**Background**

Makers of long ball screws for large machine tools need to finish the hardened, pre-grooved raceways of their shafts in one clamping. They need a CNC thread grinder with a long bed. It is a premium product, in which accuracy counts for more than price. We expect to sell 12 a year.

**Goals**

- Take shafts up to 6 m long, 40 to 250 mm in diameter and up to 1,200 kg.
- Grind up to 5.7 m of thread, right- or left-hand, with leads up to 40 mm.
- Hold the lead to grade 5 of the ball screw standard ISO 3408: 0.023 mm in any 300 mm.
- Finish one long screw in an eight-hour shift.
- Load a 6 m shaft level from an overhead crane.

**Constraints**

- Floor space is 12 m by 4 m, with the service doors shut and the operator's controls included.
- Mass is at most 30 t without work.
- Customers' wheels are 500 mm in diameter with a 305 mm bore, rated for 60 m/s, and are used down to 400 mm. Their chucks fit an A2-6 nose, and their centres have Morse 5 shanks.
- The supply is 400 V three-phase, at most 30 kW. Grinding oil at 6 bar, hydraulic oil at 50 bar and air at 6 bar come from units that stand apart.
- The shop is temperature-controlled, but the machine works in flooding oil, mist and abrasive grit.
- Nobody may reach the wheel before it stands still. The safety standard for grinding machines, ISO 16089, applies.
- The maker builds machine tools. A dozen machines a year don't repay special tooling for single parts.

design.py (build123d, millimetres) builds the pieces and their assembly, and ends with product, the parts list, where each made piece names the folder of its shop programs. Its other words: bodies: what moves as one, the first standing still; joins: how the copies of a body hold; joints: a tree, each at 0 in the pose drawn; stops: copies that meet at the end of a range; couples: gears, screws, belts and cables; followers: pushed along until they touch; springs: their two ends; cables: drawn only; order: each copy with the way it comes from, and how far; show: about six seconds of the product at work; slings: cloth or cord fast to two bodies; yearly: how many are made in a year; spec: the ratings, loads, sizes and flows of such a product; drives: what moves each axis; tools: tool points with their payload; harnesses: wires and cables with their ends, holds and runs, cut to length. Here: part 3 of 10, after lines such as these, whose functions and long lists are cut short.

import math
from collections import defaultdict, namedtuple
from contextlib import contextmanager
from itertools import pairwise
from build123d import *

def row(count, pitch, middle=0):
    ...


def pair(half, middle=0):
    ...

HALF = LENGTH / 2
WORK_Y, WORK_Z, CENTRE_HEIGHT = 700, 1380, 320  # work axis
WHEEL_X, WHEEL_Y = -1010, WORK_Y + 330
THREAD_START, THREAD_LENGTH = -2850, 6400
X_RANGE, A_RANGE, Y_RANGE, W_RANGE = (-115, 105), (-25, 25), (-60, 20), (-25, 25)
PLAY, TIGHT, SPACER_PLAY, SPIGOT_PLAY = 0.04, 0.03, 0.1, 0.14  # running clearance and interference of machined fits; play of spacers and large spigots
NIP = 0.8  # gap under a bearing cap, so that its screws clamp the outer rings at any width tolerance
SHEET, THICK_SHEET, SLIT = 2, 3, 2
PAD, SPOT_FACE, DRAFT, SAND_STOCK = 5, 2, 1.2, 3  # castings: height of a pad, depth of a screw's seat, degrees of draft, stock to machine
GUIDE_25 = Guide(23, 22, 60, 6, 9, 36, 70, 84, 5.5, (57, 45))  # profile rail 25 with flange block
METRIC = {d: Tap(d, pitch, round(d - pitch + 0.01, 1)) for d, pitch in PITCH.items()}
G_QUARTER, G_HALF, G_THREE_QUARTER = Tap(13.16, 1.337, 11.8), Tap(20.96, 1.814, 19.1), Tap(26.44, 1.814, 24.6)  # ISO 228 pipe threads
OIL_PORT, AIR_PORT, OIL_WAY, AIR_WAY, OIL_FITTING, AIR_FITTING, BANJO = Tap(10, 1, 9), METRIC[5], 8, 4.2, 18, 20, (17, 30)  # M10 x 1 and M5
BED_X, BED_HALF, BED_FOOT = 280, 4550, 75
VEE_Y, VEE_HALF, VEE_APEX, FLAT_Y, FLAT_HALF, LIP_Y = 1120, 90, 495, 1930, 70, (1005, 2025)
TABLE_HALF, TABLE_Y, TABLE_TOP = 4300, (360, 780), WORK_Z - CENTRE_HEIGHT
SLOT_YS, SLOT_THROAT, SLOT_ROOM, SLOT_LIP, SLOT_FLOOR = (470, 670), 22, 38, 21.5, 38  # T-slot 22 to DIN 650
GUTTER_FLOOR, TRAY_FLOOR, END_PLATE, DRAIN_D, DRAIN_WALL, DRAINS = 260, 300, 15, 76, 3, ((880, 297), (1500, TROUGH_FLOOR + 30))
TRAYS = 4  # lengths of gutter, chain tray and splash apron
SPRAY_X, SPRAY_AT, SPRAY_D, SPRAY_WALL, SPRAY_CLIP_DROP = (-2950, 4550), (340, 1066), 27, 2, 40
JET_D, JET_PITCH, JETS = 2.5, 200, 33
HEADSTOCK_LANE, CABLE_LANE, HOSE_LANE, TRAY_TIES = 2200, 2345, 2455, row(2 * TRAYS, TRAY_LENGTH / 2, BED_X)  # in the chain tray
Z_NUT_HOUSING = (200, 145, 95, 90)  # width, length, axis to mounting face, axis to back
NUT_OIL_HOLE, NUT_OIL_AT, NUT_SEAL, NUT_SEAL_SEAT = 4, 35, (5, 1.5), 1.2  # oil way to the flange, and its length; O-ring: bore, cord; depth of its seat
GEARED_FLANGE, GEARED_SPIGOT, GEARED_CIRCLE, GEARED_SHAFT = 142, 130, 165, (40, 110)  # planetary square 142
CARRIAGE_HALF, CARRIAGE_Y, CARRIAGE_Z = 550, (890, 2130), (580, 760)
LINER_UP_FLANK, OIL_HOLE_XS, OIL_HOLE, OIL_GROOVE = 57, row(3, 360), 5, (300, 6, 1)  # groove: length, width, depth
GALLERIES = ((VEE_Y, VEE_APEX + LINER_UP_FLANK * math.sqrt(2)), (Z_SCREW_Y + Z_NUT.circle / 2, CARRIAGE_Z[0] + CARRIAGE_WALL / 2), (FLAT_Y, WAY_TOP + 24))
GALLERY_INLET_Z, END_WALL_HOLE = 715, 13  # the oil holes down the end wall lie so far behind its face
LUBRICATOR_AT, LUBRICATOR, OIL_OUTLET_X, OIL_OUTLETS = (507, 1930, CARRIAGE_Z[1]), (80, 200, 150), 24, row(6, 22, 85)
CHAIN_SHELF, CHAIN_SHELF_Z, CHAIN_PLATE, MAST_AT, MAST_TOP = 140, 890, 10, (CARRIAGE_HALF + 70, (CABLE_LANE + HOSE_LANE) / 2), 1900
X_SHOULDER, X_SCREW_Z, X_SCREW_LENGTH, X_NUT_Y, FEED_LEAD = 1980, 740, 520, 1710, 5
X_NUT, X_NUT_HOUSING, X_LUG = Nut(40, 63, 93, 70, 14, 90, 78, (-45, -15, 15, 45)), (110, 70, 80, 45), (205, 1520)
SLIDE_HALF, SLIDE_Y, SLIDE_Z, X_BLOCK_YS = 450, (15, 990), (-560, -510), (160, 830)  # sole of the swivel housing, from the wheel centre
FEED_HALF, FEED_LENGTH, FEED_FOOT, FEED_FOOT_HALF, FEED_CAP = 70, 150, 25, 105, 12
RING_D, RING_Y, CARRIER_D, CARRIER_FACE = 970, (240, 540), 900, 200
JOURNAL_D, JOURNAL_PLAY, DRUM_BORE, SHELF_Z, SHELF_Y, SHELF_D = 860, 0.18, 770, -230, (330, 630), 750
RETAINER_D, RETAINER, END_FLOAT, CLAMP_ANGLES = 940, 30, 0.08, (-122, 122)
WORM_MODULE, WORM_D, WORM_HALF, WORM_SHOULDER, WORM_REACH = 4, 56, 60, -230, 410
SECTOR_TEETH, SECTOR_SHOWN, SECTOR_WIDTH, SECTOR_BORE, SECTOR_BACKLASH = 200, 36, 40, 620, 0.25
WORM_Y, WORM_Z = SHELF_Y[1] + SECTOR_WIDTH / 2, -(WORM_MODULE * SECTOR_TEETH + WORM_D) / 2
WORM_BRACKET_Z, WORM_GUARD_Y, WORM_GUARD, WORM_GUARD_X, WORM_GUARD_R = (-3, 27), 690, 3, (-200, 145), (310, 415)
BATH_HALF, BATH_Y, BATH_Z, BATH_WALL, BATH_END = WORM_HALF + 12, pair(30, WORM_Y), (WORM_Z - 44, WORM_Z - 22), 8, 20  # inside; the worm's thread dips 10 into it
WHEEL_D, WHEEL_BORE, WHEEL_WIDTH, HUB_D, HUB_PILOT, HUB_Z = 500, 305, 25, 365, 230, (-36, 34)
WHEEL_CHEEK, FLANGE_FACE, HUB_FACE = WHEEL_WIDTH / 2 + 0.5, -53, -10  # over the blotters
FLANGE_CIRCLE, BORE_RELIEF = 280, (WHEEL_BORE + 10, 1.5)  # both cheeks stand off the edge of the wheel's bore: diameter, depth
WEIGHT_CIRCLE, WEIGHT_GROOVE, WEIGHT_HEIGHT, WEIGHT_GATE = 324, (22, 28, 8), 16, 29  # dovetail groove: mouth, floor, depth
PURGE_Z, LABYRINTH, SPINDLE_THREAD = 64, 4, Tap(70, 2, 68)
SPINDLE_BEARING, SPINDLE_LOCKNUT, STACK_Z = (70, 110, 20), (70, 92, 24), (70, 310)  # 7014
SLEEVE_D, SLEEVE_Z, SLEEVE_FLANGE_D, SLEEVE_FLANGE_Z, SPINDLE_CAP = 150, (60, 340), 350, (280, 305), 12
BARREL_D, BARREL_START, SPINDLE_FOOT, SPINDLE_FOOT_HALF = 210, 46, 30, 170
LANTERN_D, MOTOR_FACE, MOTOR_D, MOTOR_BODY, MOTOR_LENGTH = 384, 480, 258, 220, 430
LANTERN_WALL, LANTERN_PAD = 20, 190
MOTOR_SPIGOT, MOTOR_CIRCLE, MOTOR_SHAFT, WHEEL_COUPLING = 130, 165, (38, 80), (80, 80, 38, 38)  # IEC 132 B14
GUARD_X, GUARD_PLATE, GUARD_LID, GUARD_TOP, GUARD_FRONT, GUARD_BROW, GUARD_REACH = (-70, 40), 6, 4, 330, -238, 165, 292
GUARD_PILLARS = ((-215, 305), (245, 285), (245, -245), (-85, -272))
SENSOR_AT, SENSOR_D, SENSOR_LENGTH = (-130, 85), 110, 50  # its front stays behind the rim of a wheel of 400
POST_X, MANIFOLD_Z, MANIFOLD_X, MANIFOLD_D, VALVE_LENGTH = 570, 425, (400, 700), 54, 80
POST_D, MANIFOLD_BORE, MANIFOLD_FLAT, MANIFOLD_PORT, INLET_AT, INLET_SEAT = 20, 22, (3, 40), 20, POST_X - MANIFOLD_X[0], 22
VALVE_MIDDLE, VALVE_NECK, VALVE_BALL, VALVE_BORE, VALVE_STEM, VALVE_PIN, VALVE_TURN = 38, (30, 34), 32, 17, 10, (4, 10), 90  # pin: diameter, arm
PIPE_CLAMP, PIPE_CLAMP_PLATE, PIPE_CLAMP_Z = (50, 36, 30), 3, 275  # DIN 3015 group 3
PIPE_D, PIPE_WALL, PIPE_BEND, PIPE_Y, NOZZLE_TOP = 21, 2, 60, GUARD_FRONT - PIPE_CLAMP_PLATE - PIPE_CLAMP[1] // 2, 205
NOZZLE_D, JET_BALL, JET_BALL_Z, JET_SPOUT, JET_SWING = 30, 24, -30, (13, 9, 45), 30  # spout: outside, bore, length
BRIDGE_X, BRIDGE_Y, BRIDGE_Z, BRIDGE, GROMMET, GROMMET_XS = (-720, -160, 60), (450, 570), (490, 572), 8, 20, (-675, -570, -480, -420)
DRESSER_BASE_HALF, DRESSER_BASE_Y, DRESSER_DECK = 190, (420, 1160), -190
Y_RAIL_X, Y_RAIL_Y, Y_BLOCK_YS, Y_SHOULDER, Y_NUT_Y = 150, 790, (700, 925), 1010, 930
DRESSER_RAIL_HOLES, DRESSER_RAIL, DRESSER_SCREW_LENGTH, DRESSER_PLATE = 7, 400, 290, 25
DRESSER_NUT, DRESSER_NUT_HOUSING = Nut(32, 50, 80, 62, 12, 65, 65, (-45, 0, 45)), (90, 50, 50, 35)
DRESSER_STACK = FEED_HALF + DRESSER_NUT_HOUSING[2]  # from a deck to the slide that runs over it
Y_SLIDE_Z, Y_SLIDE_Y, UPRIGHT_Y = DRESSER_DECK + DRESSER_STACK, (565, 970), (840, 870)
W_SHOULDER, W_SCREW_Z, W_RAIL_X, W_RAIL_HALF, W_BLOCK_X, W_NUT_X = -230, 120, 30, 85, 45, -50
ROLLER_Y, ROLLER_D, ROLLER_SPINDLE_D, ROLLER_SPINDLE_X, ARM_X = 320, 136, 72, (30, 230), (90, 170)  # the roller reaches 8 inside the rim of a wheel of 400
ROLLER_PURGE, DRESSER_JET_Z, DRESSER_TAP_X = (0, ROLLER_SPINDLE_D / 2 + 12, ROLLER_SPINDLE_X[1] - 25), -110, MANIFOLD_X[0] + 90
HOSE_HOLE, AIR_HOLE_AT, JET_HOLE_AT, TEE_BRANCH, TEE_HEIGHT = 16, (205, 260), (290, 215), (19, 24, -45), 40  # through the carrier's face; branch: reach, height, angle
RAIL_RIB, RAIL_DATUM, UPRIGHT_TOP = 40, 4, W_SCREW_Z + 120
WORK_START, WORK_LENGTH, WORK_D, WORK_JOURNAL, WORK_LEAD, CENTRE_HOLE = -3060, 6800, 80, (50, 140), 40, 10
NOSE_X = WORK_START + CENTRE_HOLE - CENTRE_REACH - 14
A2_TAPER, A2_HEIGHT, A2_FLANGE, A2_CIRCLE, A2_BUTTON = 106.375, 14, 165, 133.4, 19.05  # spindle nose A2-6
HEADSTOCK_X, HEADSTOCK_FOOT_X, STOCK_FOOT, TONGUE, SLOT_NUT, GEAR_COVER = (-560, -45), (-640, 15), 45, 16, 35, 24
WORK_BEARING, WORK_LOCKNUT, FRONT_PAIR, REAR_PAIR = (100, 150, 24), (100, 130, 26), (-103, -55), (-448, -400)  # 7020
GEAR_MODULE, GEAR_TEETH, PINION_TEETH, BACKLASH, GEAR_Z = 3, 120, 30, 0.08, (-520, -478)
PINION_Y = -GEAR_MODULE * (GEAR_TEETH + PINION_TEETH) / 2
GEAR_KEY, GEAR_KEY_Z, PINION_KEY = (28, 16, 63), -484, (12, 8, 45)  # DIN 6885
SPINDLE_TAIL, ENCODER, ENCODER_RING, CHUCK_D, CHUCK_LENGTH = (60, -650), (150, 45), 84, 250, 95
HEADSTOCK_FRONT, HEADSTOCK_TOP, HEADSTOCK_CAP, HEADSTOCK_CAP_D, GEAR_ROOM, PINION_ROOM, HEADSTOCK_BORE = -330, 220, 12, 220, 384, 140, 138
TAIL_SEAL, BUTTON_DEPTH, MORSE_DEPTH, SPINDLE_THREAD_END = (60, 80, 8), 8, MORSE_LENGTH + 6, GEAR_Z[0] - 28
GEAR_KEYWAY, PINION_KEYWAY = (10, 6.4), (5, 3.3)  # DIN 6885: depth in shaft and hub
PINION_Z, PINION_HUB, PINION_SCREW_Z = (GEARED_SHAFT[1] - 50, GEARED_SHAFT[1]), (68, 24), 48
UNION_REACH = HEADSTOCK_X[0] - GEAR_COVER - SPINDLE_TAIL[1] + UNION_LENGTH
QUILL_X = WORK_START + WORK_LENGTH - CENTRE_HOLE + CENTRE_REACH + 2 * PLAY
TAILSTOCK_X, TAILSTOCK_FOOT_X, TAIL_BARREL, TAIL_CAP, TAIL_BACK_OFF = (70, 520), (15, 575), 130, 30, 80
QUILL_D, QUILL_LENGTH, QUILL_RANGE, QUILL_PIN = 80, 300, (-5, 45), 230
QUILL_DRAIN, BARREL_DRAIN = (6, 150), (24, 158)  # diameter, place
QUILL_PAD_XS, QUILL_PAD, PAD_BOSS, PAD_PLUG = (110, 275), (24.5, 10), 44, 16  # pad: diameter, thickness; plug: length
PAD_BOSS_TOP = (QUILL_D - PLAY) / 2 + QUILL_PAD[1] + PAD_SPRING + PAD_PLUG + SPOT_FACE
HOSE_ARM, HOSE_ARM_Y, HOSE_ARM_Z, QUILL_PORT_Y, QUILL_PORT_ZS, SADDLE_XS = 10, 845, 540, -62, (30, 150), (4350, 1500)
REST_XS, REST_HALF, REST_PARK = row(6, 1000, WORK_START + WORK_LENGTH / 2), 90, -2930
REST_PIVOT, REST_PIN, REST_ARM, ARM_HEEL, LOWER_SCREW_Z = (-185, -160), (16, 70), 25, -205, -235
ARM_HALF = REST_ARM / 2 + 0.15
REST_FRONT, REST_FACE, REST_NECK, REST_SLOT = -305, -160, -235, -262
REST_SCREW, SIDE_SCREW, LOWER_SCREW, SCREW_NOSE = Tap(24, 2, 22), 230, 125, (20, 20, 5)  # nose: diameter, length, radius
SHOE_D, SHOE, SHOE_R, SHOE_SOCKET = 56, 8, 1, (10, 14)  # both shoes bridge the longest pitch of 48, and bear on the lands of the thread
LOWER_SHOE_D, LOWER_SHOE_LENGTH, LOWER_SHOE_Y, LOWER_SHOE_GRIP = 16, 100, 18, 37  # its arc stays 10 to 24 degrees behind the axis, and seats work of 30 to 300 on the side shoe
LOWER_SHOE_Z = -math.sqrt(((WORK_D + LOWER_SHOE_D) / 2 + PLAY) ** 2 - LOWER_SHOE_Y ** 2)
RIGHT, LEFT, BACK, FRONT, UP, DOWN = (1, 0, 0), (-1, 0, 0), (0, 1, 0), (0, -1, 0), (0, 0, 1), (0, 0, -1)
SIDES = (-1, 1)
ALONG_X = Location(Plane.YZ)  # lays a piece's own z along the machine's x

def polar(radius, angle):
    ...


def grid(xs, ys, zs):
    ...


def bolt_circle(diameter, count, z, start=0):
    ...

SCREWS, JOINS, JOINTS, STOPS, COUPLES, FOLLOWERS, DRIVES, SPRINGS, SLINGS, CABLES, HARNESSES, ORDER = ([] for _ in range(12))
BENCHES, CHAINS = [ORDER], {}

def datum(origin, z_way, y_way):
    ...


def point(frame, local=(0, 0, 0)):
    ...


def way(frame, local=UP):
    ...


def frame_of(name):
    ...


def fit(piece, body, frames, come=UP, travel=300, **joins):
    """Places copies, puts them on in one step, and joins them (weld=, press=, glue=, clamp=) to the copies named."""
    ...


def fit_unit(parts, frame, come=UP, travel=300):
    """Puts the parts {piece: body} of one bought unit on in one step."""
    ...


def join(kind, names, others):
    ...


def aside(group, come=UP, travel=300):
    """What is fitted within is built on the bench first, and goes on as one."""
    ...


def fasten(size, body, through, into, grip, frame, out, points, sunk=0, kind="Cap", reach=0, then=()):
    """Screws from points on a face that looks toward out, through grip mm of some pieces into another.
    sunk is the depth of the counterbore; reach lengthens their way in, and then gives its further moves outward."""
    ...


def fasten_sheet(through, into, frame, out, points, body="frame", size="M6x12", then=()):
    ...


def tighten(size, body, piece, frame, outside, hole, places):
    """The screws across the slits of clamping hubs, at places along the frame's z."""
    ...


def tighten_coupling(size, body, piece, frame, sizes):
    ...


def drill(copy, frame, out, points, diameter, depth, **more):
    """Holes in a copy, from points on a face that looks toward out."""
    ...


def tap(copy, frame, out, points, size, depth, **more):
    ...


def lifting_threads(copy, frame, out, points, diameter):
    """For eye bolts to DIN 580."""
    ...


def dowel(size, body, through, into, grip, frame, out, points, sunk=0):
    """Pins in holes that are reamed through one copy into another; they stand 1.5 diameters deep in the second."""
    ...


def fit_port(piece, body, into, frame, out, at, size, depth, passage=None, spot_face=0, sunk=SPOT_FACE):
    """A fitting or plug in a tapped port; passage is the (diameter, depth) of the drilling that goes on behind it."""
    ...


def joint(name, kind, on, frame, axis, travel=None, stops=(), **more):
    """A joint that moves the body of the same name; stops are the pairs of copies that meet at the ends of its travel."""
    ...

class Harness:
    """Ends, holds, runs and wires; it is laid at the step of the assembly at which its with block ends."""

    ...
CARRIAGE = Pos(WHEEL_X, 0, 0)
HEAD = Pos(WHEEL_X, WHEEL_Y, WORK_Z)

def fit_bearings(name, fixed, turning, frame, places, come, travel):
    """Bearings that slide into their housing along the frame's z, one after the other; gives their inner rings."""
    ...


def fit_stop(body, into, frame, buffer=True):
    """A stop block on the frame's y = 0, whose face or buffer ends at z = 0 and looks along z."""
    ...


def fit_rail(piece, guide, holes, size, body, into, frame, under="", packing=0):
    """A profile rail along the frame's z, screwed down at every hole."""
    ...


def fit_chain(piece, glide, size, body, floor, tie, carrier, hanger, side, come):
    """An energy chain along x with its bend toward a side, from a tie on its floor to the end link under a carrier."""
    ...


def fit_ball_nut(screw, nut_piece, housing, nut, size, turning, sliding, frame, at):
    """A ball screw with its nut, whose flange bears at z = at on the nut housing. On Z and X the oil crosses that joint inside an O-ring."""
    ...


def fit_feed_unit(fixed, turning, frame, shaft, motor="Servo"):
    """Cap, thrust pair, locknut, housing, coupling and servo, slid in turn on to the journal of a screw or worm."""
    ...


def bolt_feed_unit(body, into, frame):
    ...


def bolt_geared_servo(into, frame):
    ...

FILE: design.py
def fit_a_axis():
    rear = RING_Y[1] + END_FLOAT
    fit("Carrier", "a axis", HEAD, [(0, -400, 0), (0, 0, 1100)])
    lifting_threads("Carrier-1", HEAD, UP, [(0, (CARRIER_FACE + RING_Y[0]) / 2, CARRIER_D / 2)], 16)
    drill("Carrier-1", HEAD, FRONT, [(x, CARRIER_FACE, z) for x, z in (AIR_HOLE_AT, JET_HOLE_AT)], HOSE_HOLE, RING_Y[0] - CARRIER_FACE)
    retainer = HEAD * datum((0, rear, 0), BACK, UP)
    fit("Retaining ring", "a axis", retainer, BACK, 450)
    tap("Retaining ring-1", retainer, UP, [(0, (JOURNAL_D + DRUM_BORE) / 4, RETAINER)], METRIC[12], RETAINER)  # for an eye bolt
    fasten("M12x40", "a axis", "Retaining ring", "Carrier", RETAINER, retainer, UP, bolt_circle((JOURNAL_D + DRUM_BORE) / 2, 6, RETAINER, 15), 13)
    for angle in CLAMP_ANGLES:
        clamp = HEAD * datum((0, RING_Y[1], 0), BACK, UP) * Rot(0, 0, angle) * Pos(0, RETAINER_D / 2, 0)
        fit("Tilt clamp", "x axis", clamp, BACK, 100)
        fasten("M12x80", "x axis", "Tilt clamp", "Swivel housing", 60, clamp, UP, grid(pair(40), [24], [60]))
    feed = HEAD * datum((WORM_SHOULDER, WORM_Y, WORM_Z), RIGHT, UP)
    tail = feed * Pos(0, 0, WORM_REACH)
    fit("Worm bath", "x axis", HEAD, [(0, 100, 0), (0, 0, 300)])
    fasten("M6x45", "x axis", "Worm bath", "Swivel housing", BATH_Z[1] - SLIDE_Z[1], HEAD, UP, grid(pair(BATH_HALF + BATH_END / 2), [WORM_Y], BATH_Z[1:]), 25)
    with aside("a drive", [(0, 0, 12), (0, 400, 0)]):
        worm = fit("Worm", "worm", feed)
        servo = fit_feed_unit("x axis", "worm", feed, worm, "Tilt servo")
        join("press", fit_bearings("Worm", "x axis", "worm", tail, [0], UP, 40), worm)
        fit("Worm bracket", "x axis", tail, RIGHT, 60, press=["Worm outer ring-1"])
    bolt_feed_unit("x axis", "Swivel housing", feed)
    fasten("M10x40", "x axis", "Worm bracket", "Swivel housing", FEED_FOOT, tail, BACK, grid(pair(58), [FEED_FOOT - FEED_HALF], [12]))
    hub = HEAD * datum((0, SHELF_Y[1], 0), BACK, LEFT)
    sector = fit("Worm sector", "a axis", hub, [(0, 0, 5 * WORM_MODULE), (0, 350, 0)])  # let down into mesh
    fasten("M12x50", "a axis", "Worm sector", "Carrier", SECTOR_WIDTH, hub, UP, [(*polar(335, angle), SECTOR_WIDTH) for angle in row(4, 16)], 13)
    fit("Hose bridge", "x axis", HEAD, UP, 50)
    fasten("M8x20", "x axis", "Hose bridge", "Swivel housing", BRIDGE, HEAD, UP, grid(pair(40), [sum(BRIDGE_Y) / 2], [BRIDGE_Z[0] + BRIDGE]))
    fit("Grommet", "x axis", [HEAD * Pos(x, sum(BRIDGE_Y) / 2, BRIDGE_Z[1]) for x in GROMMET_XS], UP, 20, snap=["Hose bridge-1"])
    fit("Worm guard", "x axis", HEAD, UP, 500)
    fasten("M6x12", "x axis", "Worm guard", "Swivel housing", WORM_GUARD, HEAD, UP, grid(pair(130, sum(WORM_GUARD_X) / 2), [WORM_GUARD_Y + 28], [SLIDE_Z[1] + WORM_GUARD]), kind="Button")
    joint("a axis", "hinge", "x axis", HEAD * Pos(0, sum(RING_Y) / 2, 0), BACK, A_RANGE)
    joint("worm", "hinge", "x axis", feed, UP)
    COUPLES.append({"follows": "worm", "drive": "a axis", "ratio": SECTOR_TEETH, "between": worm + sector})
    # The worm runs in an oil bath. Weight asks 840 N m and the journal's friction 460, for the five seconds of a tilt.
    # The brake is the two spring-set clamps, 2,200 N m; the motor has none
    DRIVES.append({"joint": "a axis", "by": servo, "rated": 920, "peak": 2250, "speed": 10, "brake": True})  # 11.5 N m, 200:1 at 40%


def fit_dresser():
    fit("Dresser base", "a axis", HEAD, BACK, 600)
    fasten("M16x50", "a axis", "Dresser base", "Carrier", DRESSER_DECK - SHELF_Z, HEAD, UP, grid(pair(90), (460, 560), [DRESSER_DECK]), 17)
    dowel("12x50", "a axis", "Dresser base-1", "Carrier-1", DRESSER_DECK - SHELF_Z, HEAD, UP, grid(pair(90), [510], [DRESSER_DECK]))
    lifting_threads("Dresser base-1", HEAD, UP, grid(pair(95), [Y_RAIL_Y], [DRESSER_DECK]), 12)
    for x in pair(Y_RAIL_X):
        seat = Y_SLIDE_Z - GUIDE_25.top
        fit_rail("Dresser rail", GUIDE_25, DRESSER_RAIL_HOLES, "M6x25", "a axis", "Dresser base", HEAD * datum((x, Y_RAIL_Y, seat), BACK, UP))
        fit("Small block", "y axis", [HEAD * datum((x, y, seat), FRONT if x > 0 else BACK, UP) for y in Y_BLOCK_YS], BACK, 400)  # nipples outward
    fit_dresser_drive("y", "a axis", "Dresser base", HEAD * datum((0, Y_SHOULDER, DRESSER_DECK + FEED_HALF), FRONT, UP), Y_SHOULDER - Y_NUT_Y, DOWN, Y_RANGE)
    top, front = Y_SLIDE_Z + DRESSER_PLATE, UPRIGHT_Y[0] - DRESSER_STACK - DRESSER_PLATE
    wide, long = GUIDE_25.holes
    roller = HEAD * Pos(0, ROLLER_Y, 0) * ALONG_X
    with aside("dresser head", [(0, 35, 0), (0, 0, 25), (0, 1100, 0)]):
        fit("Dresser slide", "y axis", HEAD)
        lifting_threads("Dresser slide-1", HEAD, UP, [(-40, sum(UPRIGHT_Y) / 2, UPRIGHT_TOP)], 12)
        for z in pair(W_RAIL_HALF, W_SCREW_Z):
            seat = UPRIGHT_Y[0] - DRESSER_STACK + GUIDE_25.top
            fit_rail("Dresser rail", GUIDE_25, DRESSER_RAIL_HOLES, "M6x25", "y axis", "Dresser slide", HEAD * datum((W_RAIL_X, seat, z), RIGHT, FRONT))
            fit("Small block", "w axis", [HEAD * datum((x, seat, z), RIGHT if x > 0 else LEFT, FRONT) for x in pair(W_BLOCK_X)], RIGHT, 400)
        fit_dresser_drive("w", "y axis", "Dresser slide", HEAD * datum((W_SHOULDER, UPRIGHT_Y[0] - FEED_HALF, W_SCREW_Z), RIGHT, FRONT), W_NUT_X - W_SHOULDER, UP, W_RANGE)
        arm = fit("Dresser arm", "w axis", HEAD, FRONT, 100)
        spots = [p for x in pair(W_BLOCK_X) for z in pair(W_RAIL_HALF, W_SCREW_Z) for p in grid(row(2, long, x), [front], row(2, wide, z))]
        fasten("M8x35", "w axis", "Dresser arm", "Small block", DRESSER_PLATE, HEAD, FRONT, spots)
        fasten("M8x35", "w axis", "Dresser arm", "Dresser nut housing", DRESSER_PLATE, HEAD, FRONT, grid(pair(13, W_NUT_X + 25), [front], pair(32, W_SCREW_Z)))
        case, shaft = fit_unit({"Roller spindle case": "w axis", "Roller spindle shaft": "roller"}, roller, RIGHT, 250)
        join("clamp", arm, case)
        fasten("M8x70", "w axis", "Dresser arm", "Dresser arm", 50, HEAD, UP, grid(pair(22, sum(ARM_X) / 2), [ROLLER_Y + 48], [52]))
        fit("Diamond roller", "roller", roller, LEFT, 50)
        fit("Roller nut", "roller", roller * Pos(0, 0, -20), LEFT, 30)
    spots = [p for x in pair(Y_RAIL_X) for y in Y_BLOCK_YS for p in grid(row(2, wide, x), row(2, long, y), [top])]
    fasten("M8x25", "y axis", "Dresser slide", "Small block", DRESSER_PLATE, HEAD, UP, spots, 10)
    fasten("M8x25", "y axis", "Dresser slide", "Dresser nut housing", DRESSER_PLATE, HEAD, UP, grid(pair(32), pair(13, Y_NUT_Y - 25), [top]), 10)
    fit("Dresser cover", "y axis", HEAD, UP, 100)
    fasten_sheet("Dresser cover", "Dresser slide", HEAD, BACK, grid(pair(170, W_RAIL_X), [UPRIGHT_Y[1] + SHEET], [UPRIGHT_TOP - 12]), "y axis")
    joint("roller", "hinge", "w axis", roller, UP)
    DRIVES.append({"joint": "roller", "by": case + shaft, "rated": 1.2, "peak": 2.4, "speed": 36000})


def fit_dresser_drive(letter, fixed, base, feed, nut_at, axis, travel):
    sliding, turning = f"{letter} axis", f"{letter} screw"
    with aside(f"{letter} drive", way(feed, BACK), 200):
        screw, nut, housing = fit_ball_nut("Dresser screw", "Dresser nut", "Dresser nut housing", DRESSER_NUT, "M8x25", turning, sliding, feed, nut_at)
        servo = fit_feed_unit(fixed, turning, feed, screw)
    bolt_feed_unit(fixed, base, feed)
    joint(sliding, "slide", fixed, feed, axis, travel, [housing + [base + "-1"]] * 2)
    joint(turning, "hinge", fixed, feed, axis)
    COUPLES.append({"follows": turning, "drive": sliding, "ratio": -360 / FEED_LEAD, "between": screw + nut, "unit": True})
    DRIVES.append({"joint": sliding, "by": servo, "rated": 6000, "peak": 15000, "speed": 17})  # 5.4 N m, lead 5

def fit_wheel_spindle():
    axis, width = HEAD * ALONG_X, SPINDLE_BEARING[2]
    nose, tail = STACK_Z
    fit("Spindle housing", "a axis", HEAD, FRONT, 200)
    fasten("M16x55", "a axis", "Spindle housing", "Carrier", SPINDLE_FOOT, HEAD, FRONT, grid(row(3, 80, 168), [CARRIER_FACE - SPINDLE_FOOT], pair(140)), SPOT_FACE)
    dowel("12x50", "a axis", "Spindle housing-1", "Carrier-1", SPINDLE_FOOT, HEAD, FRONT, [(168 + 40 * side, CARRIER_FACE - SPINDLE_FOOT, 140 * side) for side in SIDES])
    with aside("cartridge", RIGHT, 450):
        shaft = fit("Wheel shaft", "wheel", axis)
        rings = fit_bearings("Spindle", "a axis", "wheel", axis, (nose, nose + width), UP, 350)
        fit("Inner spacer", "wheel", axis * Pos(0, 0, nose + 2 * width), RIGHT, 350)
        fit("Outer spacer", "a axis", axis * Pos(0, 0, nose + 2 * width), RIGHT, 350)
        join("press", rings + fit_bearings("Spindle", "a axis", "wheel", axis, (tail - 2 * width, tail - width), UP, 150), shaft)
        fit("Spindle locknut", "wheel", axis * Pos(0, 0, tail), RIGHT, 100)
        fit("Spindle sleeve", "a axis", axis, RIGHT, 400)
        for cap, out, z, gap in (("Nose cap", DOWN, SLEEVE_Z[0] - SPINDLE_CAP, 0), ("Tail cap", UP, SLEEVE_Z[1] + SPINDLE_CAP, NIP)):
            fit(cap, "a axis", axis, way(axis, out), 150)
            fasten("M6x20", "a axis", cap, "Spindle sleeve", SPINDLE_CAP + gap, axis, out, bolt_circle(130, 4, z, 45), 6.5)
    fasten("M10x40", "a axis", "Spindle sleeve", "Spindle housing", 25, axis, UP, bolt_circle(180, 6, SLEEVE_FLANGE_Z[1], 30))
    fit_port("Air tee", "a axis", "Spindle housing-1", HEAD, UP, (PURGE_Z, 0, BARREL_D / 2), AIR_PORT, 7, (AIR_WAY, (BARREL_D - SLEEVE_D) / 2 + 1), 12)
    drill("Spindle sleeve-1", axis, BACK, [(0, SLEEVE_D / 2, PURGE_Z)], AIR_WAY, (SLEEVE_D - SPINDLE_BEARING[1]) / 2 + 1)
    drill("Nose cap-1", axis, BACK, [(0, SPINDLE_BEARING[1] / 2, PURGE_Z)], 3, 12)
    hubs = axis * Pos(0, 0, 356) * Rot(0, 0, 180)
    clutch = fit("Wheel coupling", "wheel", hubs, RIGHT, 100, clamp=shaft)
    with aside("wheel motor", RIGHT, 200):
        case, _, rotor = fit_unit({"Wheel motor case": "a axis", "Wheel motor cowl": "a axis", "Wheel motor shaft": "wheel"}, axis * Pos(0, 0, MOTOR_FACE))
        fit("Motor lantern", "a axis", axis, LEFT, 120)
        fasten("M10x35", "a axis", "Motor lantern", "Wheel motor case", LANTERN_WALL, axis, DOWN, bolt_circle(MOTOR_CIRCLE, 4, MOTOR_FACE - LANTERN_WALL, 45))
    join("clamp", clutch, rotor)
    fasten("M12x45", "a axis", "Spindle sleeve", "Motor lantern", 25, axis, DOWN, bolt_circle(310, 4, SLEEVE_FLANGE_Z[0], 45))
    tighten_coupling("M8x25", "wheel", "Wheel coupling", hubs, WHEEL_COUPLING)
    with aside("wheel guard", [(-115, 0, 0), (0, -400, 0)]):
        back = fit("Guard back", "a axis", HEAD)
        fit("Guard rim", "a axis", HEAD, LEFT, 100, weld=back)
        fit("Guard pillar", "a axis", [axis * Pos(y, z, GUARD_X[0]) for y, z in GUARD_PILLARS], LEFT, 150, weld=back)
        jet = HEAD * datum((0, GUARD_REACH, DRESSER_JET_Z), BACK, UP)
        tap("Guard rim-1", jet, UP, [(0, 0, 0)], G_QUARTER, GUARD_PLATE)
        fit("Dresser nozzle", "a axis", jet, BACK, 30)
    fasten("M8x20", "a axis", "Guard back", "Spindle housing", GUARD_PLATE, axis, DOWN, bolt_circle(180, 4, GUARD_X[1], 45))
    with aside("wheel set", [(-112, 0, 0), (0, -400, 0)]):
        hub, = fit("Wheel hub", "wheel", axis)
        tap(hub, axis, DOWN, bolt_circle(150, 2, -12, 45), METRIC[12], 18)  # for the puller that draws it off the taper
        fit("Grinding wheel", "wheel", axis, LEFT, 80)
        fit("Wheel flange", "wheel", axis, LEFT, 60)
        # Tightened crosswise to 10 N m: 50 kN, or 1.9 N/mm2 on the blotters.
        fasten("M8x60", "wheel", "Wheel flange", "Wheel hub", HUB_FACE - FLANGE_FACE, axis, DOWN, bolt_circle(FLANGE_CIRCLE, 8, FLANGE_FACE, 22.5))
        for angle in (270, 90):
            floor = axis * Rot(0, 0, angle) * datum((WEIGHT_CIRCLE / 2, 0, FLANGE_FACE + WEIGHT_GROOVE[2]), DOWN, BACK)
            weight, = fit("Balance weight", "wheel", floor, LEFT, 30)
            BENCHES[-1][-1]["turn"] = {"at": point(axis), "axis": way(axis), "angle": -angle}  # along the groove from its gate
            tap(weight, floor, UP, [(0, 0, WEIGHT_HEIGHT)], METRIC[8], WEIGHT_HEIGHT)
            fit("Weight screw", "wheel", floor * Pos(0, 0, WEIGHT_HEIGHT), LEFT, 20)
    fit("Hub nut", "wheel", axis * Pos(0, 0, HUB_Z[0]), LEFT, 60)
    with aside("guard lid", [(-15, 0, 0), (0, -600, 0)]):
        fit("Guard lid", "a axis", HEAD)
        sensor = HEAD * datum((GUARD_X[0] - GUARD_LID, *SENSOR_AT), LEFT, UP)
        fit_unit({"Start sensor body": "a axis", "Start sensor cap": "a axis"}, sensor, LEFT, 50)
        fasten("M6x12", "a axis", "Guard lid", "Start sensor body", GUARD_LID, sensor, DOWN, bolt_circle(70, 3, -GUARD_LID), kind="Button")
    fasten("M8x20", "a axis", "Guard lid", "Guard pillar", GUARD_LID, axis, DOWN, [(y, z, GUARD_X[0] - GUARD_LID) for y, z in GUARD_PILLARS])
    face = HEAD * datum((0, CARRIER_FACE, 0), FRONT, UP)
    fit("Splash plate", "a axis", face, FRONT, 60)
    fasten_sheet("Splash plate", "Carrier", face, UP, [(*polar(410, angle), SHEET) for angle in row(3, 54, 185)], "a axis")
    with aside("coolant stand", UP, 60):
        post = fit("Manifold post", "a axis", HEAD * Pos(POST_X, 0, MOTOR_D / 2 + 15))
        fit("Coolant manifold", "a axis", HEAD * Pos(MANIFOLD_X[0], 0, MANIFOLD_Z) * ALONG_X, UP, 50, weld=post)
        sunk = MANIFOLD_D / 2 - INLET_SEAT
        tap("Coolant manifold-1", HEAD, BACK, [(POST_X, MANIFOLD_D / 2, MANIFOLD_Z)], G_HALF, sunk + 20, counterbore=30, sunk=sunk)
        fit("Small coupling", "a axis", HEAD * datum((POST_X, INLET_SEAT, MANIFOLD_Z), BACK, UP), BACK, 30)
        fit_port("Hose adapter", "a axis", "Coolant manifold-1", HEAD, BACK, (DRESSER_TAP_X, MANIFOLD_D / 2, MANIFOLD_Z), G_QUARTER, 17, spot_face=24)
    outlet = HEAD * datum((MANIFOLD_X[0], 0, MANIFOLD_Z), LEFT, FRONT)
    valve, handle = fit_unit({"Coolant valve body": "a axis", "Coolant valve handle": "coolant valve"}, outlet, LEFT, 40)
    pipe = fit("Nozzle pipe", "a axis", HEAD, LEFT, 40, crimp=valve)
    # The clamp's plate is welded on before the guard is painted, and its halves close round the pipe; it is drawn and fitted as one piece
    fit("Pipe clamp", "a axis", HEAD * Pos(0, PIPE_Y, PIPE_CLAMP_Z), [(0, 0, -110), (0, -100, 0)], weld=["Guard rim-1"], clamp=pipe)
    mouth = HEAD * Pos(0, PIPE_Y, NOZZLE_TOP)
    nozzle, jet = fit_unit({"Wheel nozzle": "a axis", "Nozzle jet": "nozzle jet"}, mouth, [(0, 0, -16), (0, -100, 0)])
    join("crimp", nozzle, pipe)
    # The jet is aimed further back as the wheel wears; its ball swings every way
    joint("nozzle jet", "hinge", "a axis", mouth * Pos(0, 0, JET_BALL_Z), RIGHT, pair(JET_SWING), [jet + nozzle] * 2, holds_by=nozzle + jet)
    joint("coolant valve", "hinge", "a axis", outlet * Pos(0, 0, VALVE_MIDDLE), FRONT, (0, VALVE_TURN), [handle + valve] * 2, holds_by=valve + handle)
    joint("wheel", "hinge", "a axis", axis, UP)
    DRIVES.append({"joint": "wheel", "by": case + rotor, "rated": 24, "peak": 48, "speed": 18000})  # the control keeps to the wheel's rating: 2,290 r/min for a new one of 60 m/s


def foot_bolts(ends):
    return ends[0] + 30, ends[1] - 30


def bolt_to_table(piece, body, frame, xs, slots):
    """Cap screws into the T-nuts that lie ready in the slots."""
    fasten("M20x80", body, piece, "Slot nut", STOCK_FOOT + SLOT_LIP - 14, frame, UP, grid(xs, [y - WORK_Y for y in slots], [STOCK_FOOT - CENTRE_HEIGHT]))


def slot_nut_frames(frame, xs, slots):
    return [frame * Pos(x, y - WORK_Y, -CENTRE_HEIGHT - SLOT_LIP) for x in xs for y in slots]


def lay_slot_nuts(body, frame, xs, slots):
    nuts = slot_nut_frames(frame, xs, slots)
    return fit("Slot nut", body, nuts, RIGHT, BED_X + TABLE_HALF + 30 - point(nuts[0])[0])


def fit_headstock():
    stock = Pos(NOSE_X, WORK_Y, WORK_Z)
    axis, width, cover = stock * ALONG_X, WORK_BEARING[2], HEADSTOCK_X[0] - GEAR_COVER
    motor = axis * Pos(PINION_Y, 0, cover)
    bolts = foot_bolts(HEADSTOCK_FOOT_X)
    lay_slot_nuts("frame", stock, bolts, SLOT_YS)
    fit("Headstock", "frame", stock)
    lifting_threads("Headstock-1", stock, UP, grid((REAR_PAIR[1] - 15, FRONT_PAIR[0] + 20), [-55], [HEADSTOCK_TOP]), 20)
    bolt_to_table("Headstock", "frame", stock, bolts, SLOT_YS)
    with aside("work spindle", RIGHT, 700):
        spindle = fit("Work spindle", "c axis", axis)
        button = axis * Pos(0, A2_CIRCLE / 2, 0)
        fit("Drive button", "c axis", button, RIGHT, 30)
        fasten("M8x16", "c axis", "Drive button", "Work spindle", BUTTON_DEPTH + 6, button, UP, [(0, 0, 6)], 8.5)
        tap(spindle[0], axis, UP, [(*polar(A2_CIRCLE / 2, angle), 0) for angle in range(150, 450, 60)], METRIC[12], 21.5)  # the spare holes of the nose
        fit("Headstock cap", "frame", axis, LEFT, 700)
        rings = fit_bearings("Work", "frame", "c axis", axis, (FRONT_PAIR[0] + width, FRONT_PAIR[0]), DOWN, 650)
        fit("Work spacer", "c axis", axis * Pos(0, 0, REAR_PAIR[1]), LEFT, 600)
    fasten("M8x25", "frame", "Headstock cap", "Headstock", HEADSTOCK_CAP, axis, UP, bolt_circle(195, 4, HEADSTOCK_X[1] + HEADSTOCK_CAP, 45), reach=60, then=[(0, 0, 500)])
    fit_port("Air fitting", "frame", "Headstock cap-1", axis, RIGHT, (HEADSTOCK_CAP_D / 2, 0, HEADSTOCK_X[1] + HEADSTOCK_CAP / 2), AIR_PORT, 7, (AIR_WAY, 47))
    join("press", rings + fit_bearings("Work", "frame", "c axis", axis, (REAR_PAIR[0] + width, REAR_PAIR[0]), DOWN, 300), spindle)
    fit("Bearing retainer", "frame", axis * Pos(0, 0, REAR_PAIR[0]), LEFT, 250)
    fasten("M6x20", "frame", "Bearing retainer", "Headstock", 6, axis, DOWN, bolt_circle(176, 3, REAR_PAIR[0] - 6))
    fit("Gear key", "c axis", axis * Pos(0, WORK_BEARING[0] / 2 - GEAR_KEYWAY[0], GEAR_KEY_Z), [(0, 0, GEAR_KEYWAY[0] + 1), (-250, 0, 0)])
    gear = fit("Work gear", "c axis", axis, LEFT, 250)
    fit("Work locknut", "c axis", axis * Pos(0, 0, GEAR_Z[0] - WORK_LOCKNUT[2]), LEFT, 200)
    fit("Gear cover", "frame", stock, LEFT, 150)
    fasten("M10x40", "frame", "Gear cover", "Headstock", GEAR_COVER, axis, DOWN, [(y, z, cover) for y, z in ((-305, 190), (-125, 195), (190, 190), (195, -140), (110, -210), (-125, -210), (-305, -210))])
    dowel("12x40", "frame", "Gear cover-1", "Headstock-1", GEAR_COVER, axis, DOWN, [(-215, -200, cover), (150, 190, cover)])
    fit("Tail seal", "frame", axis * Pos(0, 0, cover), LEFT, 100, press=["Gear cover-1"])
    fit_port("Drain plug", "frame", "Gear cover-1", axis, DOWN, (0, 8 - GEAR_ROOM / 2, cover), G_QUARTER, GEAR_COVER)
    fit_port("Sight glass", "frame", "Gear cover-1", axis, DOWN, (-60, 30 - GEAR_ROOM / 2, cover), G_HALF, GEAR_COVER)
    fit_port("Breather", "frame", "Headstock-1", stock, UP, (sum(GEAR_Z) / 2, 0, HEADSTOCK_TOP), G_HALF, 15, (G_HALF.core, HEADSTOCK_TOP - GEAR_ROOM / 2 + 1), 30)
    with aside("c drive", LEFT, 150):
        case, shaft = fit_unit({"Geared servo case": "frame", "Geared servo shaft": "pinion"}, motor)
        fit("Pinion key", "pinion", motor * Pos(0, GEARED_SHAFT[0] / 2 - PINION_KEYWAY[0], GEARED_SHAFT[1] - 30), UP, 30)
        pinion = fit("Work pinion", "pinion", motor, RIGHT, 100)
        tap(pinion[0], motor, FRONT, [(0, -PINION_HUB[0] / 2, PINION_SCREW_Z)], METRIC[8], 16)
        fit("Pinion set screw", "pinion", motor * datum((0, -GEARED_SHAFT[0] / 2 - 12, PINION_SCREW_Z), FRONT, UP), DOWN, 30)
    bolt_geared_servo("Gear cover", motor)
    encoder = stock * datum((cover, 0, 0), LEFT, UP)
    join("clamp", fit_unit({"Encoder stator": "frame", "Encoder rotor": "c axis"}, encoder, LEFT, 100)[1], spindle)
    fasten("M6x20", "frame", "Encoder stator", "Gear cover", 8, encoder, UP, bolt_circle(ENCODER[0] - 14, 4, 8, 45))
    tighten("M5x20", "c axis", "Encoder rotor", encoder, ENCODER_RING, SPINDLE_TAIL[0], [ENCODER[1] + 9])
    fit_unit({"Union housing": "frame", "Union rotor": "c axis"}, stock * datum((SPINDLE_TAIL[1], 0, 0), LEFT, UP), LEFT, 50)
    fit("Union stay", "frame", encoder, UP, 200)
    fasten("M6x12", "frame", "Union stay", "Gear cover", THICK_SHEET, encoder, UP, grid(pair(12), [115], [THICK_SHEET]), kind="Button")
    fasten("M6x12", "frame", "Union stay", "Union housing", THICK_SHEET, encoder, UP, [(0, 20, UNION_REACH + THICK_SHEET)], kind="Button")
    fit("Work centre", "c axis", axis * Pos(0, 0, A2_HEIGHT), RIGHT, 160, press=spindle)
    fit("Chuck", "c axis", axis, RIGHT, 180)
    fasten("M12x100", "c axis", "Chuck", "Work spindle", CHUCK_LENGTH, axis, UP, bolt_circle(A2_CIRCLE, 3, CHUCK_LENGTH), 13)
    tap("Work spindle-1", axis, UP, bolt_circle(A2_CIRCLE, 3, 0, 60), METRIC[12], 13)  # the rest of the nose's pattern
    joint("c axis", "hinge", "frame", axis, UP)
    joint("pinion", "hinge", "frame", motor, UP)
    COUPLES.append({"follows": "pinion", "drive": "c axis", "ratio": -GEAR_TEETH / PINION_TEETH, "between": pinion + gear})
    DRIVES.append({"joint": "c axis", "by": case + shaft, "rated": 340, "peak": 850, "speed": 900})  # 18.6 N m, 5:1 and 4:1; above 75 r/min the torque falls, to half at 150


def fit_rest(name, x):
    rest = Pos(x, WORK_Y, WORK_Z)
    side, lower, arm = (f"{name} {part}" for part in ("side screw", "lower screw", "arm"))
    reach = WORK_D / 2 + PLAY + SHOE
    side_screw, lower_screw = rest * datum((0, -reach, 0), BACK, UP), rest * datum((0, ARM_HEEL - SCREW_NOSE[1], LOWER_SCREW_Z), BACK, UP)
    nuts, screws = lay_slot_nuts(name, rest, foot_bolts(pair(REST_HALF)), SLOT_YS[:1]), {}
    with aside(name, UP, 500):
        body = fit("Rest body", name, rest)
        lever = fit("Rest arm", arm, rest, BACK, 200)
        fit("Rest pin", name, rest * Pos(-REST_PIN[1] / 2, *REST_PIVOT) * ALONG_X, LEFT, 80, press=body)
        groove = rest * Pos(0, LOWER_SHOE_Y, LOWER_SHOE_Z)
        fit("Lower shoe", arm, groove * ALONG_X, UP, 20)
        fasten("M6x45", arm, "Rest arm", "Lower shoe", LOWER_SHOE_GRIP, groove, DOWN, [(0, 0, -LOWER_SHOE_D / 2 - LOWER_SHOE_GRIP)])
        drill(body[0], rest, RIGHT, [(REST_PIN[1] / 2, *REST_PIVOT)], REST_PIN[0], REST_PIN[1], reamed=True)
        drill(lever[0], rest, RIGHT, [(ARM_HALF, *REST_PIVOT)], REST_PIN[0] + 0.05, 2 * ARM_HALF, reamed=True)
        for turning, piece, frame, mouth, end in ((side, "Side rest screw", side_screw, (0, REST_NECK, 0), REST_FACE),
                                                  (lower, "Lower rest screw", lower_screw, (0, REST_FRONT, LOWER_SCREW_Z), REST_SLOT)):
            tap(body[0], rest, FRONT, [mouth], REST_SCREW, end - mouth[1])
            with aside(turning, FRONT, 250):
                screws[turning] = fit(piece, turning, frame)
                fit("Rest locknut", turning, rest * datum(mouth, FRONT, UP), BACK, 250)
        shoe = fit("Rest shoe", side, side_screw, BACK, 20, press=screws[side])
    bolt_to_table("Rest body", name, rest, foot_bolts(pair(REST_HALF)), SLOT_YS[:1])
    # These ranges end on the blank of 80; for work of 30 the side screw goes 25 further, the lower screw 9 and the arm 6.5 degrees
    joint(side, "screw", name, side_screw, UP, ((REST_FACE + reach) * 360 / REST_SCREW.pitch, 0), [shoe + body], pitch=REST_SCREW.pitch)
    joint(lower, "screw", name, lower_screw, UP, ((REST_FRONT - ARM_HEEL) * 360 / REST_SCREW.pitch, 0), pitch=REST_SCREW.pitch, comes_out=True)
    joint(arm, "hinge", name, rest * Pos(0, *REST_PIVOT), RIGHT, (-34, 0))
    FOLLOWERS.append({"joint": arm, "between": lever + screws[lower], "toward": -1})
    return body, nuts


def fit_spray_pipe():
    """Runs along the table's front edge, and floods the whole length of the work with tempered oil."""
    y, z = SPRAY_AT
    xs = row(4, 2350, sum(SPRAY_X) / 2)
    tap("Table-1", Pos(), FRONT, grid(xs, TABLE_Y[:1], [z - SPRAY_CLIP_DROP]), METRIC[8], 15)
    clips = fit("Pipe clip", "frame", [Pos(x, y, z) for x in xs], [(0, -20, 0), (0, 0, 300)])
    aim = datum((SPRAY_X[0], y, z), RIGHT, Vector(0, WORK_Y - y, WORK_Z - z).normalized())
    with aside("spray pipe", [(0, 0, 80), (0, 110, 0), (HALF - SPRAY_X[0] + 100, 0, 0)]):
        pipe = fit("Spray pipe", "frame", aim)
        fit("Spray pipe end", "frame", aim, LEFT, 30, weld=pipe)
        fit("Pipe coupling", "frame", aim * Pos(0, 0, SPRAY_X[1] - SPRAY_X[0]), RIGHT, 30, crimp=pipe)
    join("snap", clips, pipe)
    drill(pipe[0], aim, BACK, grid([0], [SPRAY_D / 2], row(JETS, JET_PITCH, THREAD_START + THREAD_LENGTH / 2 - SPRAY_X[0])), JET_D, 2 * SPRAY_WALL)


def oil_line(lines, outlet, fitting, aside_to=None):
    """From an outlet of the pump to the top of a fitting, or to the side of its banjo."""
    at, out, frame = ((0, 0, OIL_FITTING), UP, None) if aside_to is None else (Vector(aside_to) * BANJO[0] / 2, aside_to, Pos(*point(frame_of(fitting[0]), (0, 0, BANJO[1]))))
    ends = (lines.end(f"outlet {outlet + 1}", "Lubricator-1", "fitting", (OIL_OUTLET_X, -LUBRICATOR[1] / 2 - 30, OIL_OUTLETS[outlet]), FRONT),
            lines.end(fitting[0], fitting[0], "fitting", at, out, frame))
    lines.cable("nylon hose 6x4", *ends, d=6)
    return ends


def fit_way_lubrication():
    """One metered line each to the flat way, Z nut and V way. They enter above the bellows, and plugged drillings lead down to the galleries."""
    stand, end_face, top = CARRIAGE * Pos(*LUBRICATOR_AT), CARRIAGE * Pos(CARRIAGE_HALF, 0, 0), CARRIAGE_Z[1]
    for (y, z), last_hole in zip(GALLERIES, (OIL_HOLE_XS[0], NUT_OIL_AT - Z_NUT_HOUSING[1] / 2, OIL_HOLE_XS[0])):
        fit_port("Oil plug", "z axis", "Carriage-1", end_face, RIGHT, (0, y, z), OIL_PORT, 10, (OIL_WAY, CARRIAGE_HALF - last_hole + 10))
        fit_port("Oil plug", "z axis", "Carriage-1", end_face, UP, (-END_WALL_HOLE, y, top), OIL_PORT, 10, (OIL_WAY - 1, top - z))
    fit("Lubricator", "z axis", stand, RIGHT, 150)
    fasten("M6x20", "z axis", "Lubricator", "Carriage", 8, stand, UP, grid([0], pair(LUBRICATOR[1] / 2 + 12), [8]))
    leads = {"Flat way": [(-12, 1750, top + 28), (22, 1728, top), (BANJO[1], 1775, GALLERY_INLET_Z + 12)], "Z nut": [(0, 1720, top + 35)], "V way": [(5, 1660, top + 50)]}
    for outlet, ((name, lead), (y, _)) in enumerate(zip(leads.items(), reversed(GALLERIES))):
        fitting = fit_port("Banjo fitting", "z axis", "Carriage-1", end_face, RIGHT, (0, y, GALLERY_INLET_Z), OIL_PORT, 10, (OIL_PORT.core, END_WALL_HOLE + 4))
        with Harness(name + " oil") as lines:
            start, end = oil_line(lines, outlet, fitting, tuple(Vector(0, -1 if y == FLAT_Y else 1, 0.15).normalized()))
            ties = [lines.mount("end face", "z axis", "Carriage-1", end_face, RIGHT, (0, 1420, top - 20), FRONT, 6)] if y == VEE_Y else []
            lines.run(start, *lead, *ties, end, frame=end_face)


def fit_slide_lubrication():
    """One metered line each to the X nut, worm and tilt journal."""
    nut_x, nut_y, middle, ring_y = X_NUT.circle / 2, X_NUT_Y - WHEEL_Y - NUT_OIL_AT, sum(SLIDE_Z) / 2, RING_Y[1] - 30
    nut = fit_port("Oil fitting", "x axis", "Swivel housing-1", HEAD, RIGHT, (SLIDE_HALF, nut_y, middle), OIL_PORT, 10, (OIL_WAY, SLIDE_HALF - nut_x + 10), 18)
    drill("Swivel housing-1", HEAD, DOWN, [(nut_x, nut_y, SLIDE_Z[0])], OIL_HOLE, middle - SLIDE_Z[0])
    drill("X nut housing-1", HEAD, UP, [(nut_x, nut_y, SLIDE_Z[0])], OIL_WAY, X_NUT_HOUSING[2] + NUT_OIL_HOLE)
    journal = fit_port("Oil fitting", "x axis", "Swivel housing-1", HEAD, UP, (0, sum(BRIDGE_Y) / 2, BRIDGE_Z[0]), OIL_PORT, 10, (OIL_WAY, BRIDGE_Z[0] - JOURNAL_D / 2 + 1))
    worm = fit_port("Oil fitting", "x axis", "Worm bath-1", HEAD, BACK, (0, BATH_Y[1] + BATH_WALL, sum(BATH_Z) / 2), OIL_PORT, BATH_WALL)
    drill("Worm guard-1", HEAD, BACK, [(0, WORM_GUARD_Y + WORM_GUARD, sum(BATH_Z) / 2)], 26, WORM_GUARD)
    fit_port("Oil nipple", "x axis", "Swivel housing-1", HEAD, UP, (0, RING_Y[0] + 30, RING_D / 2), OIL_PORT, 10, (OIL_HOLE, (RING_D - JOURNAL_D) / 2 + 1), 16)  # the journal's front land
    with Harness("X slide oil") as lines:
        starts, (nut, worm, journal) = zip(*(oil_line(lines, outlet, fitting) for outlet, fitting in enumerate((nut, worm, journal), 3)))
        valves, fork = lines.hold("valves", HEAD, (545, 690, -470), (0.2, -1, 0.9)), lines.hold("fork", HEAD, (RING_D / 2 + 20, ring_y - 70, 0), FRONT)
        ring = lines.mount("ring", "x axis", "Swivel housing-1", HEAD, RIGHT, (RING_D / 2, ring_y, 0), FRONT, 14)
        sole = lines.mount("sole", "x axis", "Swivel housing-1", HEAD, UP, (SLIDE_HALF - 40, 720, SLIDE_Z[1]), (-0.6, 0.8, 0), 6)
        for start in starts:
            lines.run(start, valves)
        lines.run(valves, (570, 660, -360), (570, 770, -130), ring, fork, frame=HEAD, cover="spiral")
        lines.run(fork, *((x, ring_y - 120, z) for x, z in (polar(RING_D / 2 + 12, angle) for angle in (15, 45, 70))), (30, ring_y - 30, 580), journal, frame=HEAD)
        lines.run(fork, (510, ring_y - 120, -120), (500, 540, -470), (505, 620, -520), nut, frame=HEAD)
        lines.run(fork, (500, ring_y - 110, -120), (475, 540, -420), (460, 630, -485), sole, (80, 790, -465), worm, frame=HEAD)


def fit_cable_mast():
    end_face = CARRIAGE * Pos(CARRIAGE_HALF, 0, 0)
    with aside("cable mast", RIGHT, 100):
        fit("Cable mast", "z axis", CARRIAGE * Pos(*MAST_AT, CHAIN_SHELF_Z), UP, 50, weld=fit("Chain bracket", "z axis", end_face))
    fasten("M10x25", "z axis", "Chain bracket", "Carriage", CHAIN_PLATE, end_face, RIGHT, grid([CHAIN_PLATE], pair(55, CARRIAGE_Y[1] - 75), pair(30, CARRIAGE_Z[1] - 50)))
    fit("Mast plug", "z axis", CARRIAGE * datum((*MAST_AT, MAST_TOP), DOWN, BACK), UP, 30, press=["Cable mast-1"])
    for piece, lane, side in (("Cable chain", CABLE_LANE, 1), ("Hose chain", HOSE_LANE, -1)):
        fit_chain(piece, "Cable shelf", "Large", "z axis", "Chain tray", (TRAY_TIES[TRAYS], lane, TRAY_FLOOR + THICK_SHEET / 2), "Chain bracket", CARRIAGE * Pos(MAST_AT[0], lane, CHAIN_SHELF_Z - CHAIN_PLATE),
                  side, [(side * 550, 0, 0), (0, 0, 120), (0, 600, 0)])

def fit_tailstock_and_rests():
    middle = sum(SLOT_YS) / 2
    stock = Pos(QUILL_X, WORK_Y, WORK_Z)
    axis, rear = stock * ALONG_X, TAILSTOCK_X[1] + TAIL_CAP
    neighbours = [fit_stop("frame", "Table", datum((REST_PARK - REST_HALF, middle, TABLE_TOP), RIGHT, UP), False)]
    rests = [fit_rest(f"rest {k + 1}", x) for k, x in enumerate(REST_XS)]
    fit("Screw blank", "c axis", Pos(WORK_START, WORK_Y, WORK_Z) * ALONG_X, RIGHT, WORK_LENGTH + 1600)
    bolts = foot_bolts(TAILSTOCK_FOOT_X)
    with aside("tailstock", RIGHT, 1600):
        body = fit("Tailstock", "tailstock", stock)
        fit("Quill wiper", "tailstock", axis * Pos(0, 0, TAILSTOCK_X[0]), LEFT, 30, press=body)
        fit_port("Oil nipple", "tailstock", body[0], stock, UP, (TAILSTOCK_X[0] + 80, 0, TAIL_BARREL / 2), OIL_PORT, 10, (OIL_HOLE, (TAIL_BARREL - QUILL_D) / 2 + 1), 16)
        tap(body[0], stock, UP, [(sum(TAILSTOCK_X) / 2 + 30, 0, TAIL_BARREL / 2)], METRIC[10], 16)  # for an eye bolt
        nuts = fit("Slot nut", "tailstock", slot_nut_frames(stock, bolts, SLOT_YS), DOWN, 30)
        # The spring is squeezed under a press, and the rod tightened by its flats between the coils. From then on the piston holds the spring captive, also when the cap is unscrewed.
        with aside("quill set", RIGHT, TAILSTOCK_X[1] + 20):
            quill = fit("Quill", "quill", axis)
            spring = fit("Quill spring", "tailstock", axis * Pos(0, 0, QUILL_LENGTH), RIGHT, 250)
            fit("Tailstock cap", "tailstock", axis * Pos(0, 0, TAILSTOCK_X[1]), RIGHT, 60)
            case, rod = fit_unit({"Quill cylinder case": "tailstock", "Quill cylinder rod": "quill"}, axis * Pos(0, 0, rear), RIGHT, 300)
            fasten("M10x25", "tailstock", "Quill cylinder case", "Tailstock cap", 10, axis, UP, grid(pair(43.5), pair(20.5), [rear + 10]))
        fasten("M8x35", "tailstock", "Tailstock cap", "Tailstock", TAIL_CAP, axis, UP, [(*polar(53, angle), rear) for angle in (60, 120, 240, 300)], 9)
        for copy, (d, x), below in ((quill[0], QUILL_DRAIN, QUILL_D / 2), (body[0], BARREL_DRAIN, TAIL_BARREL / 2 + PAD)):
            drill(copy, stock, DOWN, [(x, 0, -below)], d, QUILL_D / 2)  # lets out the coolant that has passed through hollow work
        pin = fit_port("Quill guide screw", "tailstock", body[0], stock, FRONT, (QUILL_PIN, -TAIL_BARREL / 2, 0), METRIC[16], 26, spot_face=26)
        # Two sprung pads hold the quill down on its lands with 1 kN each: it has no play, and still follows the work's growth.
        seats = [stock * Pos(x, 0, (QUILL_D - PLAY) / 2) for x in QUILL_PAD_XS]
        fit("Quill pad", "tailstock", seats, UP, 80)
        fit("Pad spring", "tailstock", [seat * Pos(0, 0, QUILL_PAD[1]) for seat in seats], UP, 80)
        for x in QUILL_PAD_XS:
            fit_port("Pad plug", "tailstock", body[0], stock, UP, (x, 0, PAD_BOSS_TOP), G_THREE_QUARTER, PAD_PLUG + 3, (G_THREE_QUARTER.core, PAD_BOSS_TOP - QUILL_D / 2 + 3), 34)
        face = stock * datum((0, 0, 0), LEFT, UP)
        fit("Tail centre", "quill", face, LEFT, 160, press=quill)
        fit("Centre nut", "quill", face, LEFT, 160)  # turned on against the quill's face, it draws the centre out
    bolt_to_table("Tailstock", "tailstock", stock, bolts, SLOT_YS)
    heel = stock * Pos(TAILSTOCK_FOOT_X[1], -WORK_Y, -WORK_Z)
    fit("Hose arm", "tailstock", heel, [(250, 0, 0), (0, 0, 1100), (800, 0, 0)])
    fasten("M8x25", "tailstock", "Hose arm", "Tailstock", HOSE_ARM, heel, RIGHT, grid([HOSE_ARM], pair(20, TABLE_Y[1] - 50), [TABLE_TOP + STOCK_FOOT / 2]))
    neighbours += [rest for rest, _ in rests] + [body, fit_stop("frame", "Table", datum((QUILL_X + TAILSTOCK_FOOT_X[1] + TAIL_BACK_OFF, middle, TABLE_TOP), LEFT, UP), False)]
    parked = {}
    for k, (x, ahead) in enumerate(zip(REST_XS, [x - REST_HALF for x in REST_XS[1:]] + [QUILL_X + TAILSTOCK_FOOT_X[0]])):
        travel = (REST_PARK + 2 * k * REST_HALF - x, ahead - REST_HALF - x)
        joint(f"rest {k + 1}", "slide", "frame", Pos(x, SLOT_YS[0], TABLE_TOP), RIGHT, travel, [neighbours[k + 1] + neighbours[k + n] for n in (0, 2)],
              holds_by=[rests[k][1][0], "Table-1"], after=dict(parked))
        parked[f"rest {k + 1}"] = travel[0]
    travel = (REST_PARK + (2 * len(REST_XS) - 1) * REST_HALF - QUILL_X - TAILSTOCK_FOOT_X[0], TAIL_BACK_OFF)
    joint("tailstock", "slide", "frame", Pos(QUILL_X, SLOT_YS[0], TABLE_TOP), RIGHT, travel, [body + neighbours[-3], body + neighbours[-1]], holds_by=[nuts[0], "Table-1"], after=parked)
    joint("quill", "slide", "tailstock", axis, UP, QUILL_RANGE, [quill + pin] * 2)
    SPRINGS.append({"copy": spring[0], "from": ["quill", point(axis, (0, 0, QUILL_LENGTH))], "to": ["tailstock", point(axis, (0, 0, TAILSTOCK_X[1]))]})
    DRIVES.append({"joint": "quill", "by": case + rod, "rated": 5000, "peak": 5000, "speed": 40})  # 50 bar on the rod side
    fit_chain("Quill chain", "Quill shelf", "Small", "tailstock", "Gutter", (SADDLE_XS[1], HOSE_ARM_Y, GUTTER_FLOOR + THICK_SHEET / 2), "Hose arm", heel * Pos(-40, HOSE_ARM_Y, HOSE_ARM_Z),
              -1, [(-1100, 0, 0), (0, 0, 1300), (0, -1300, 0)])
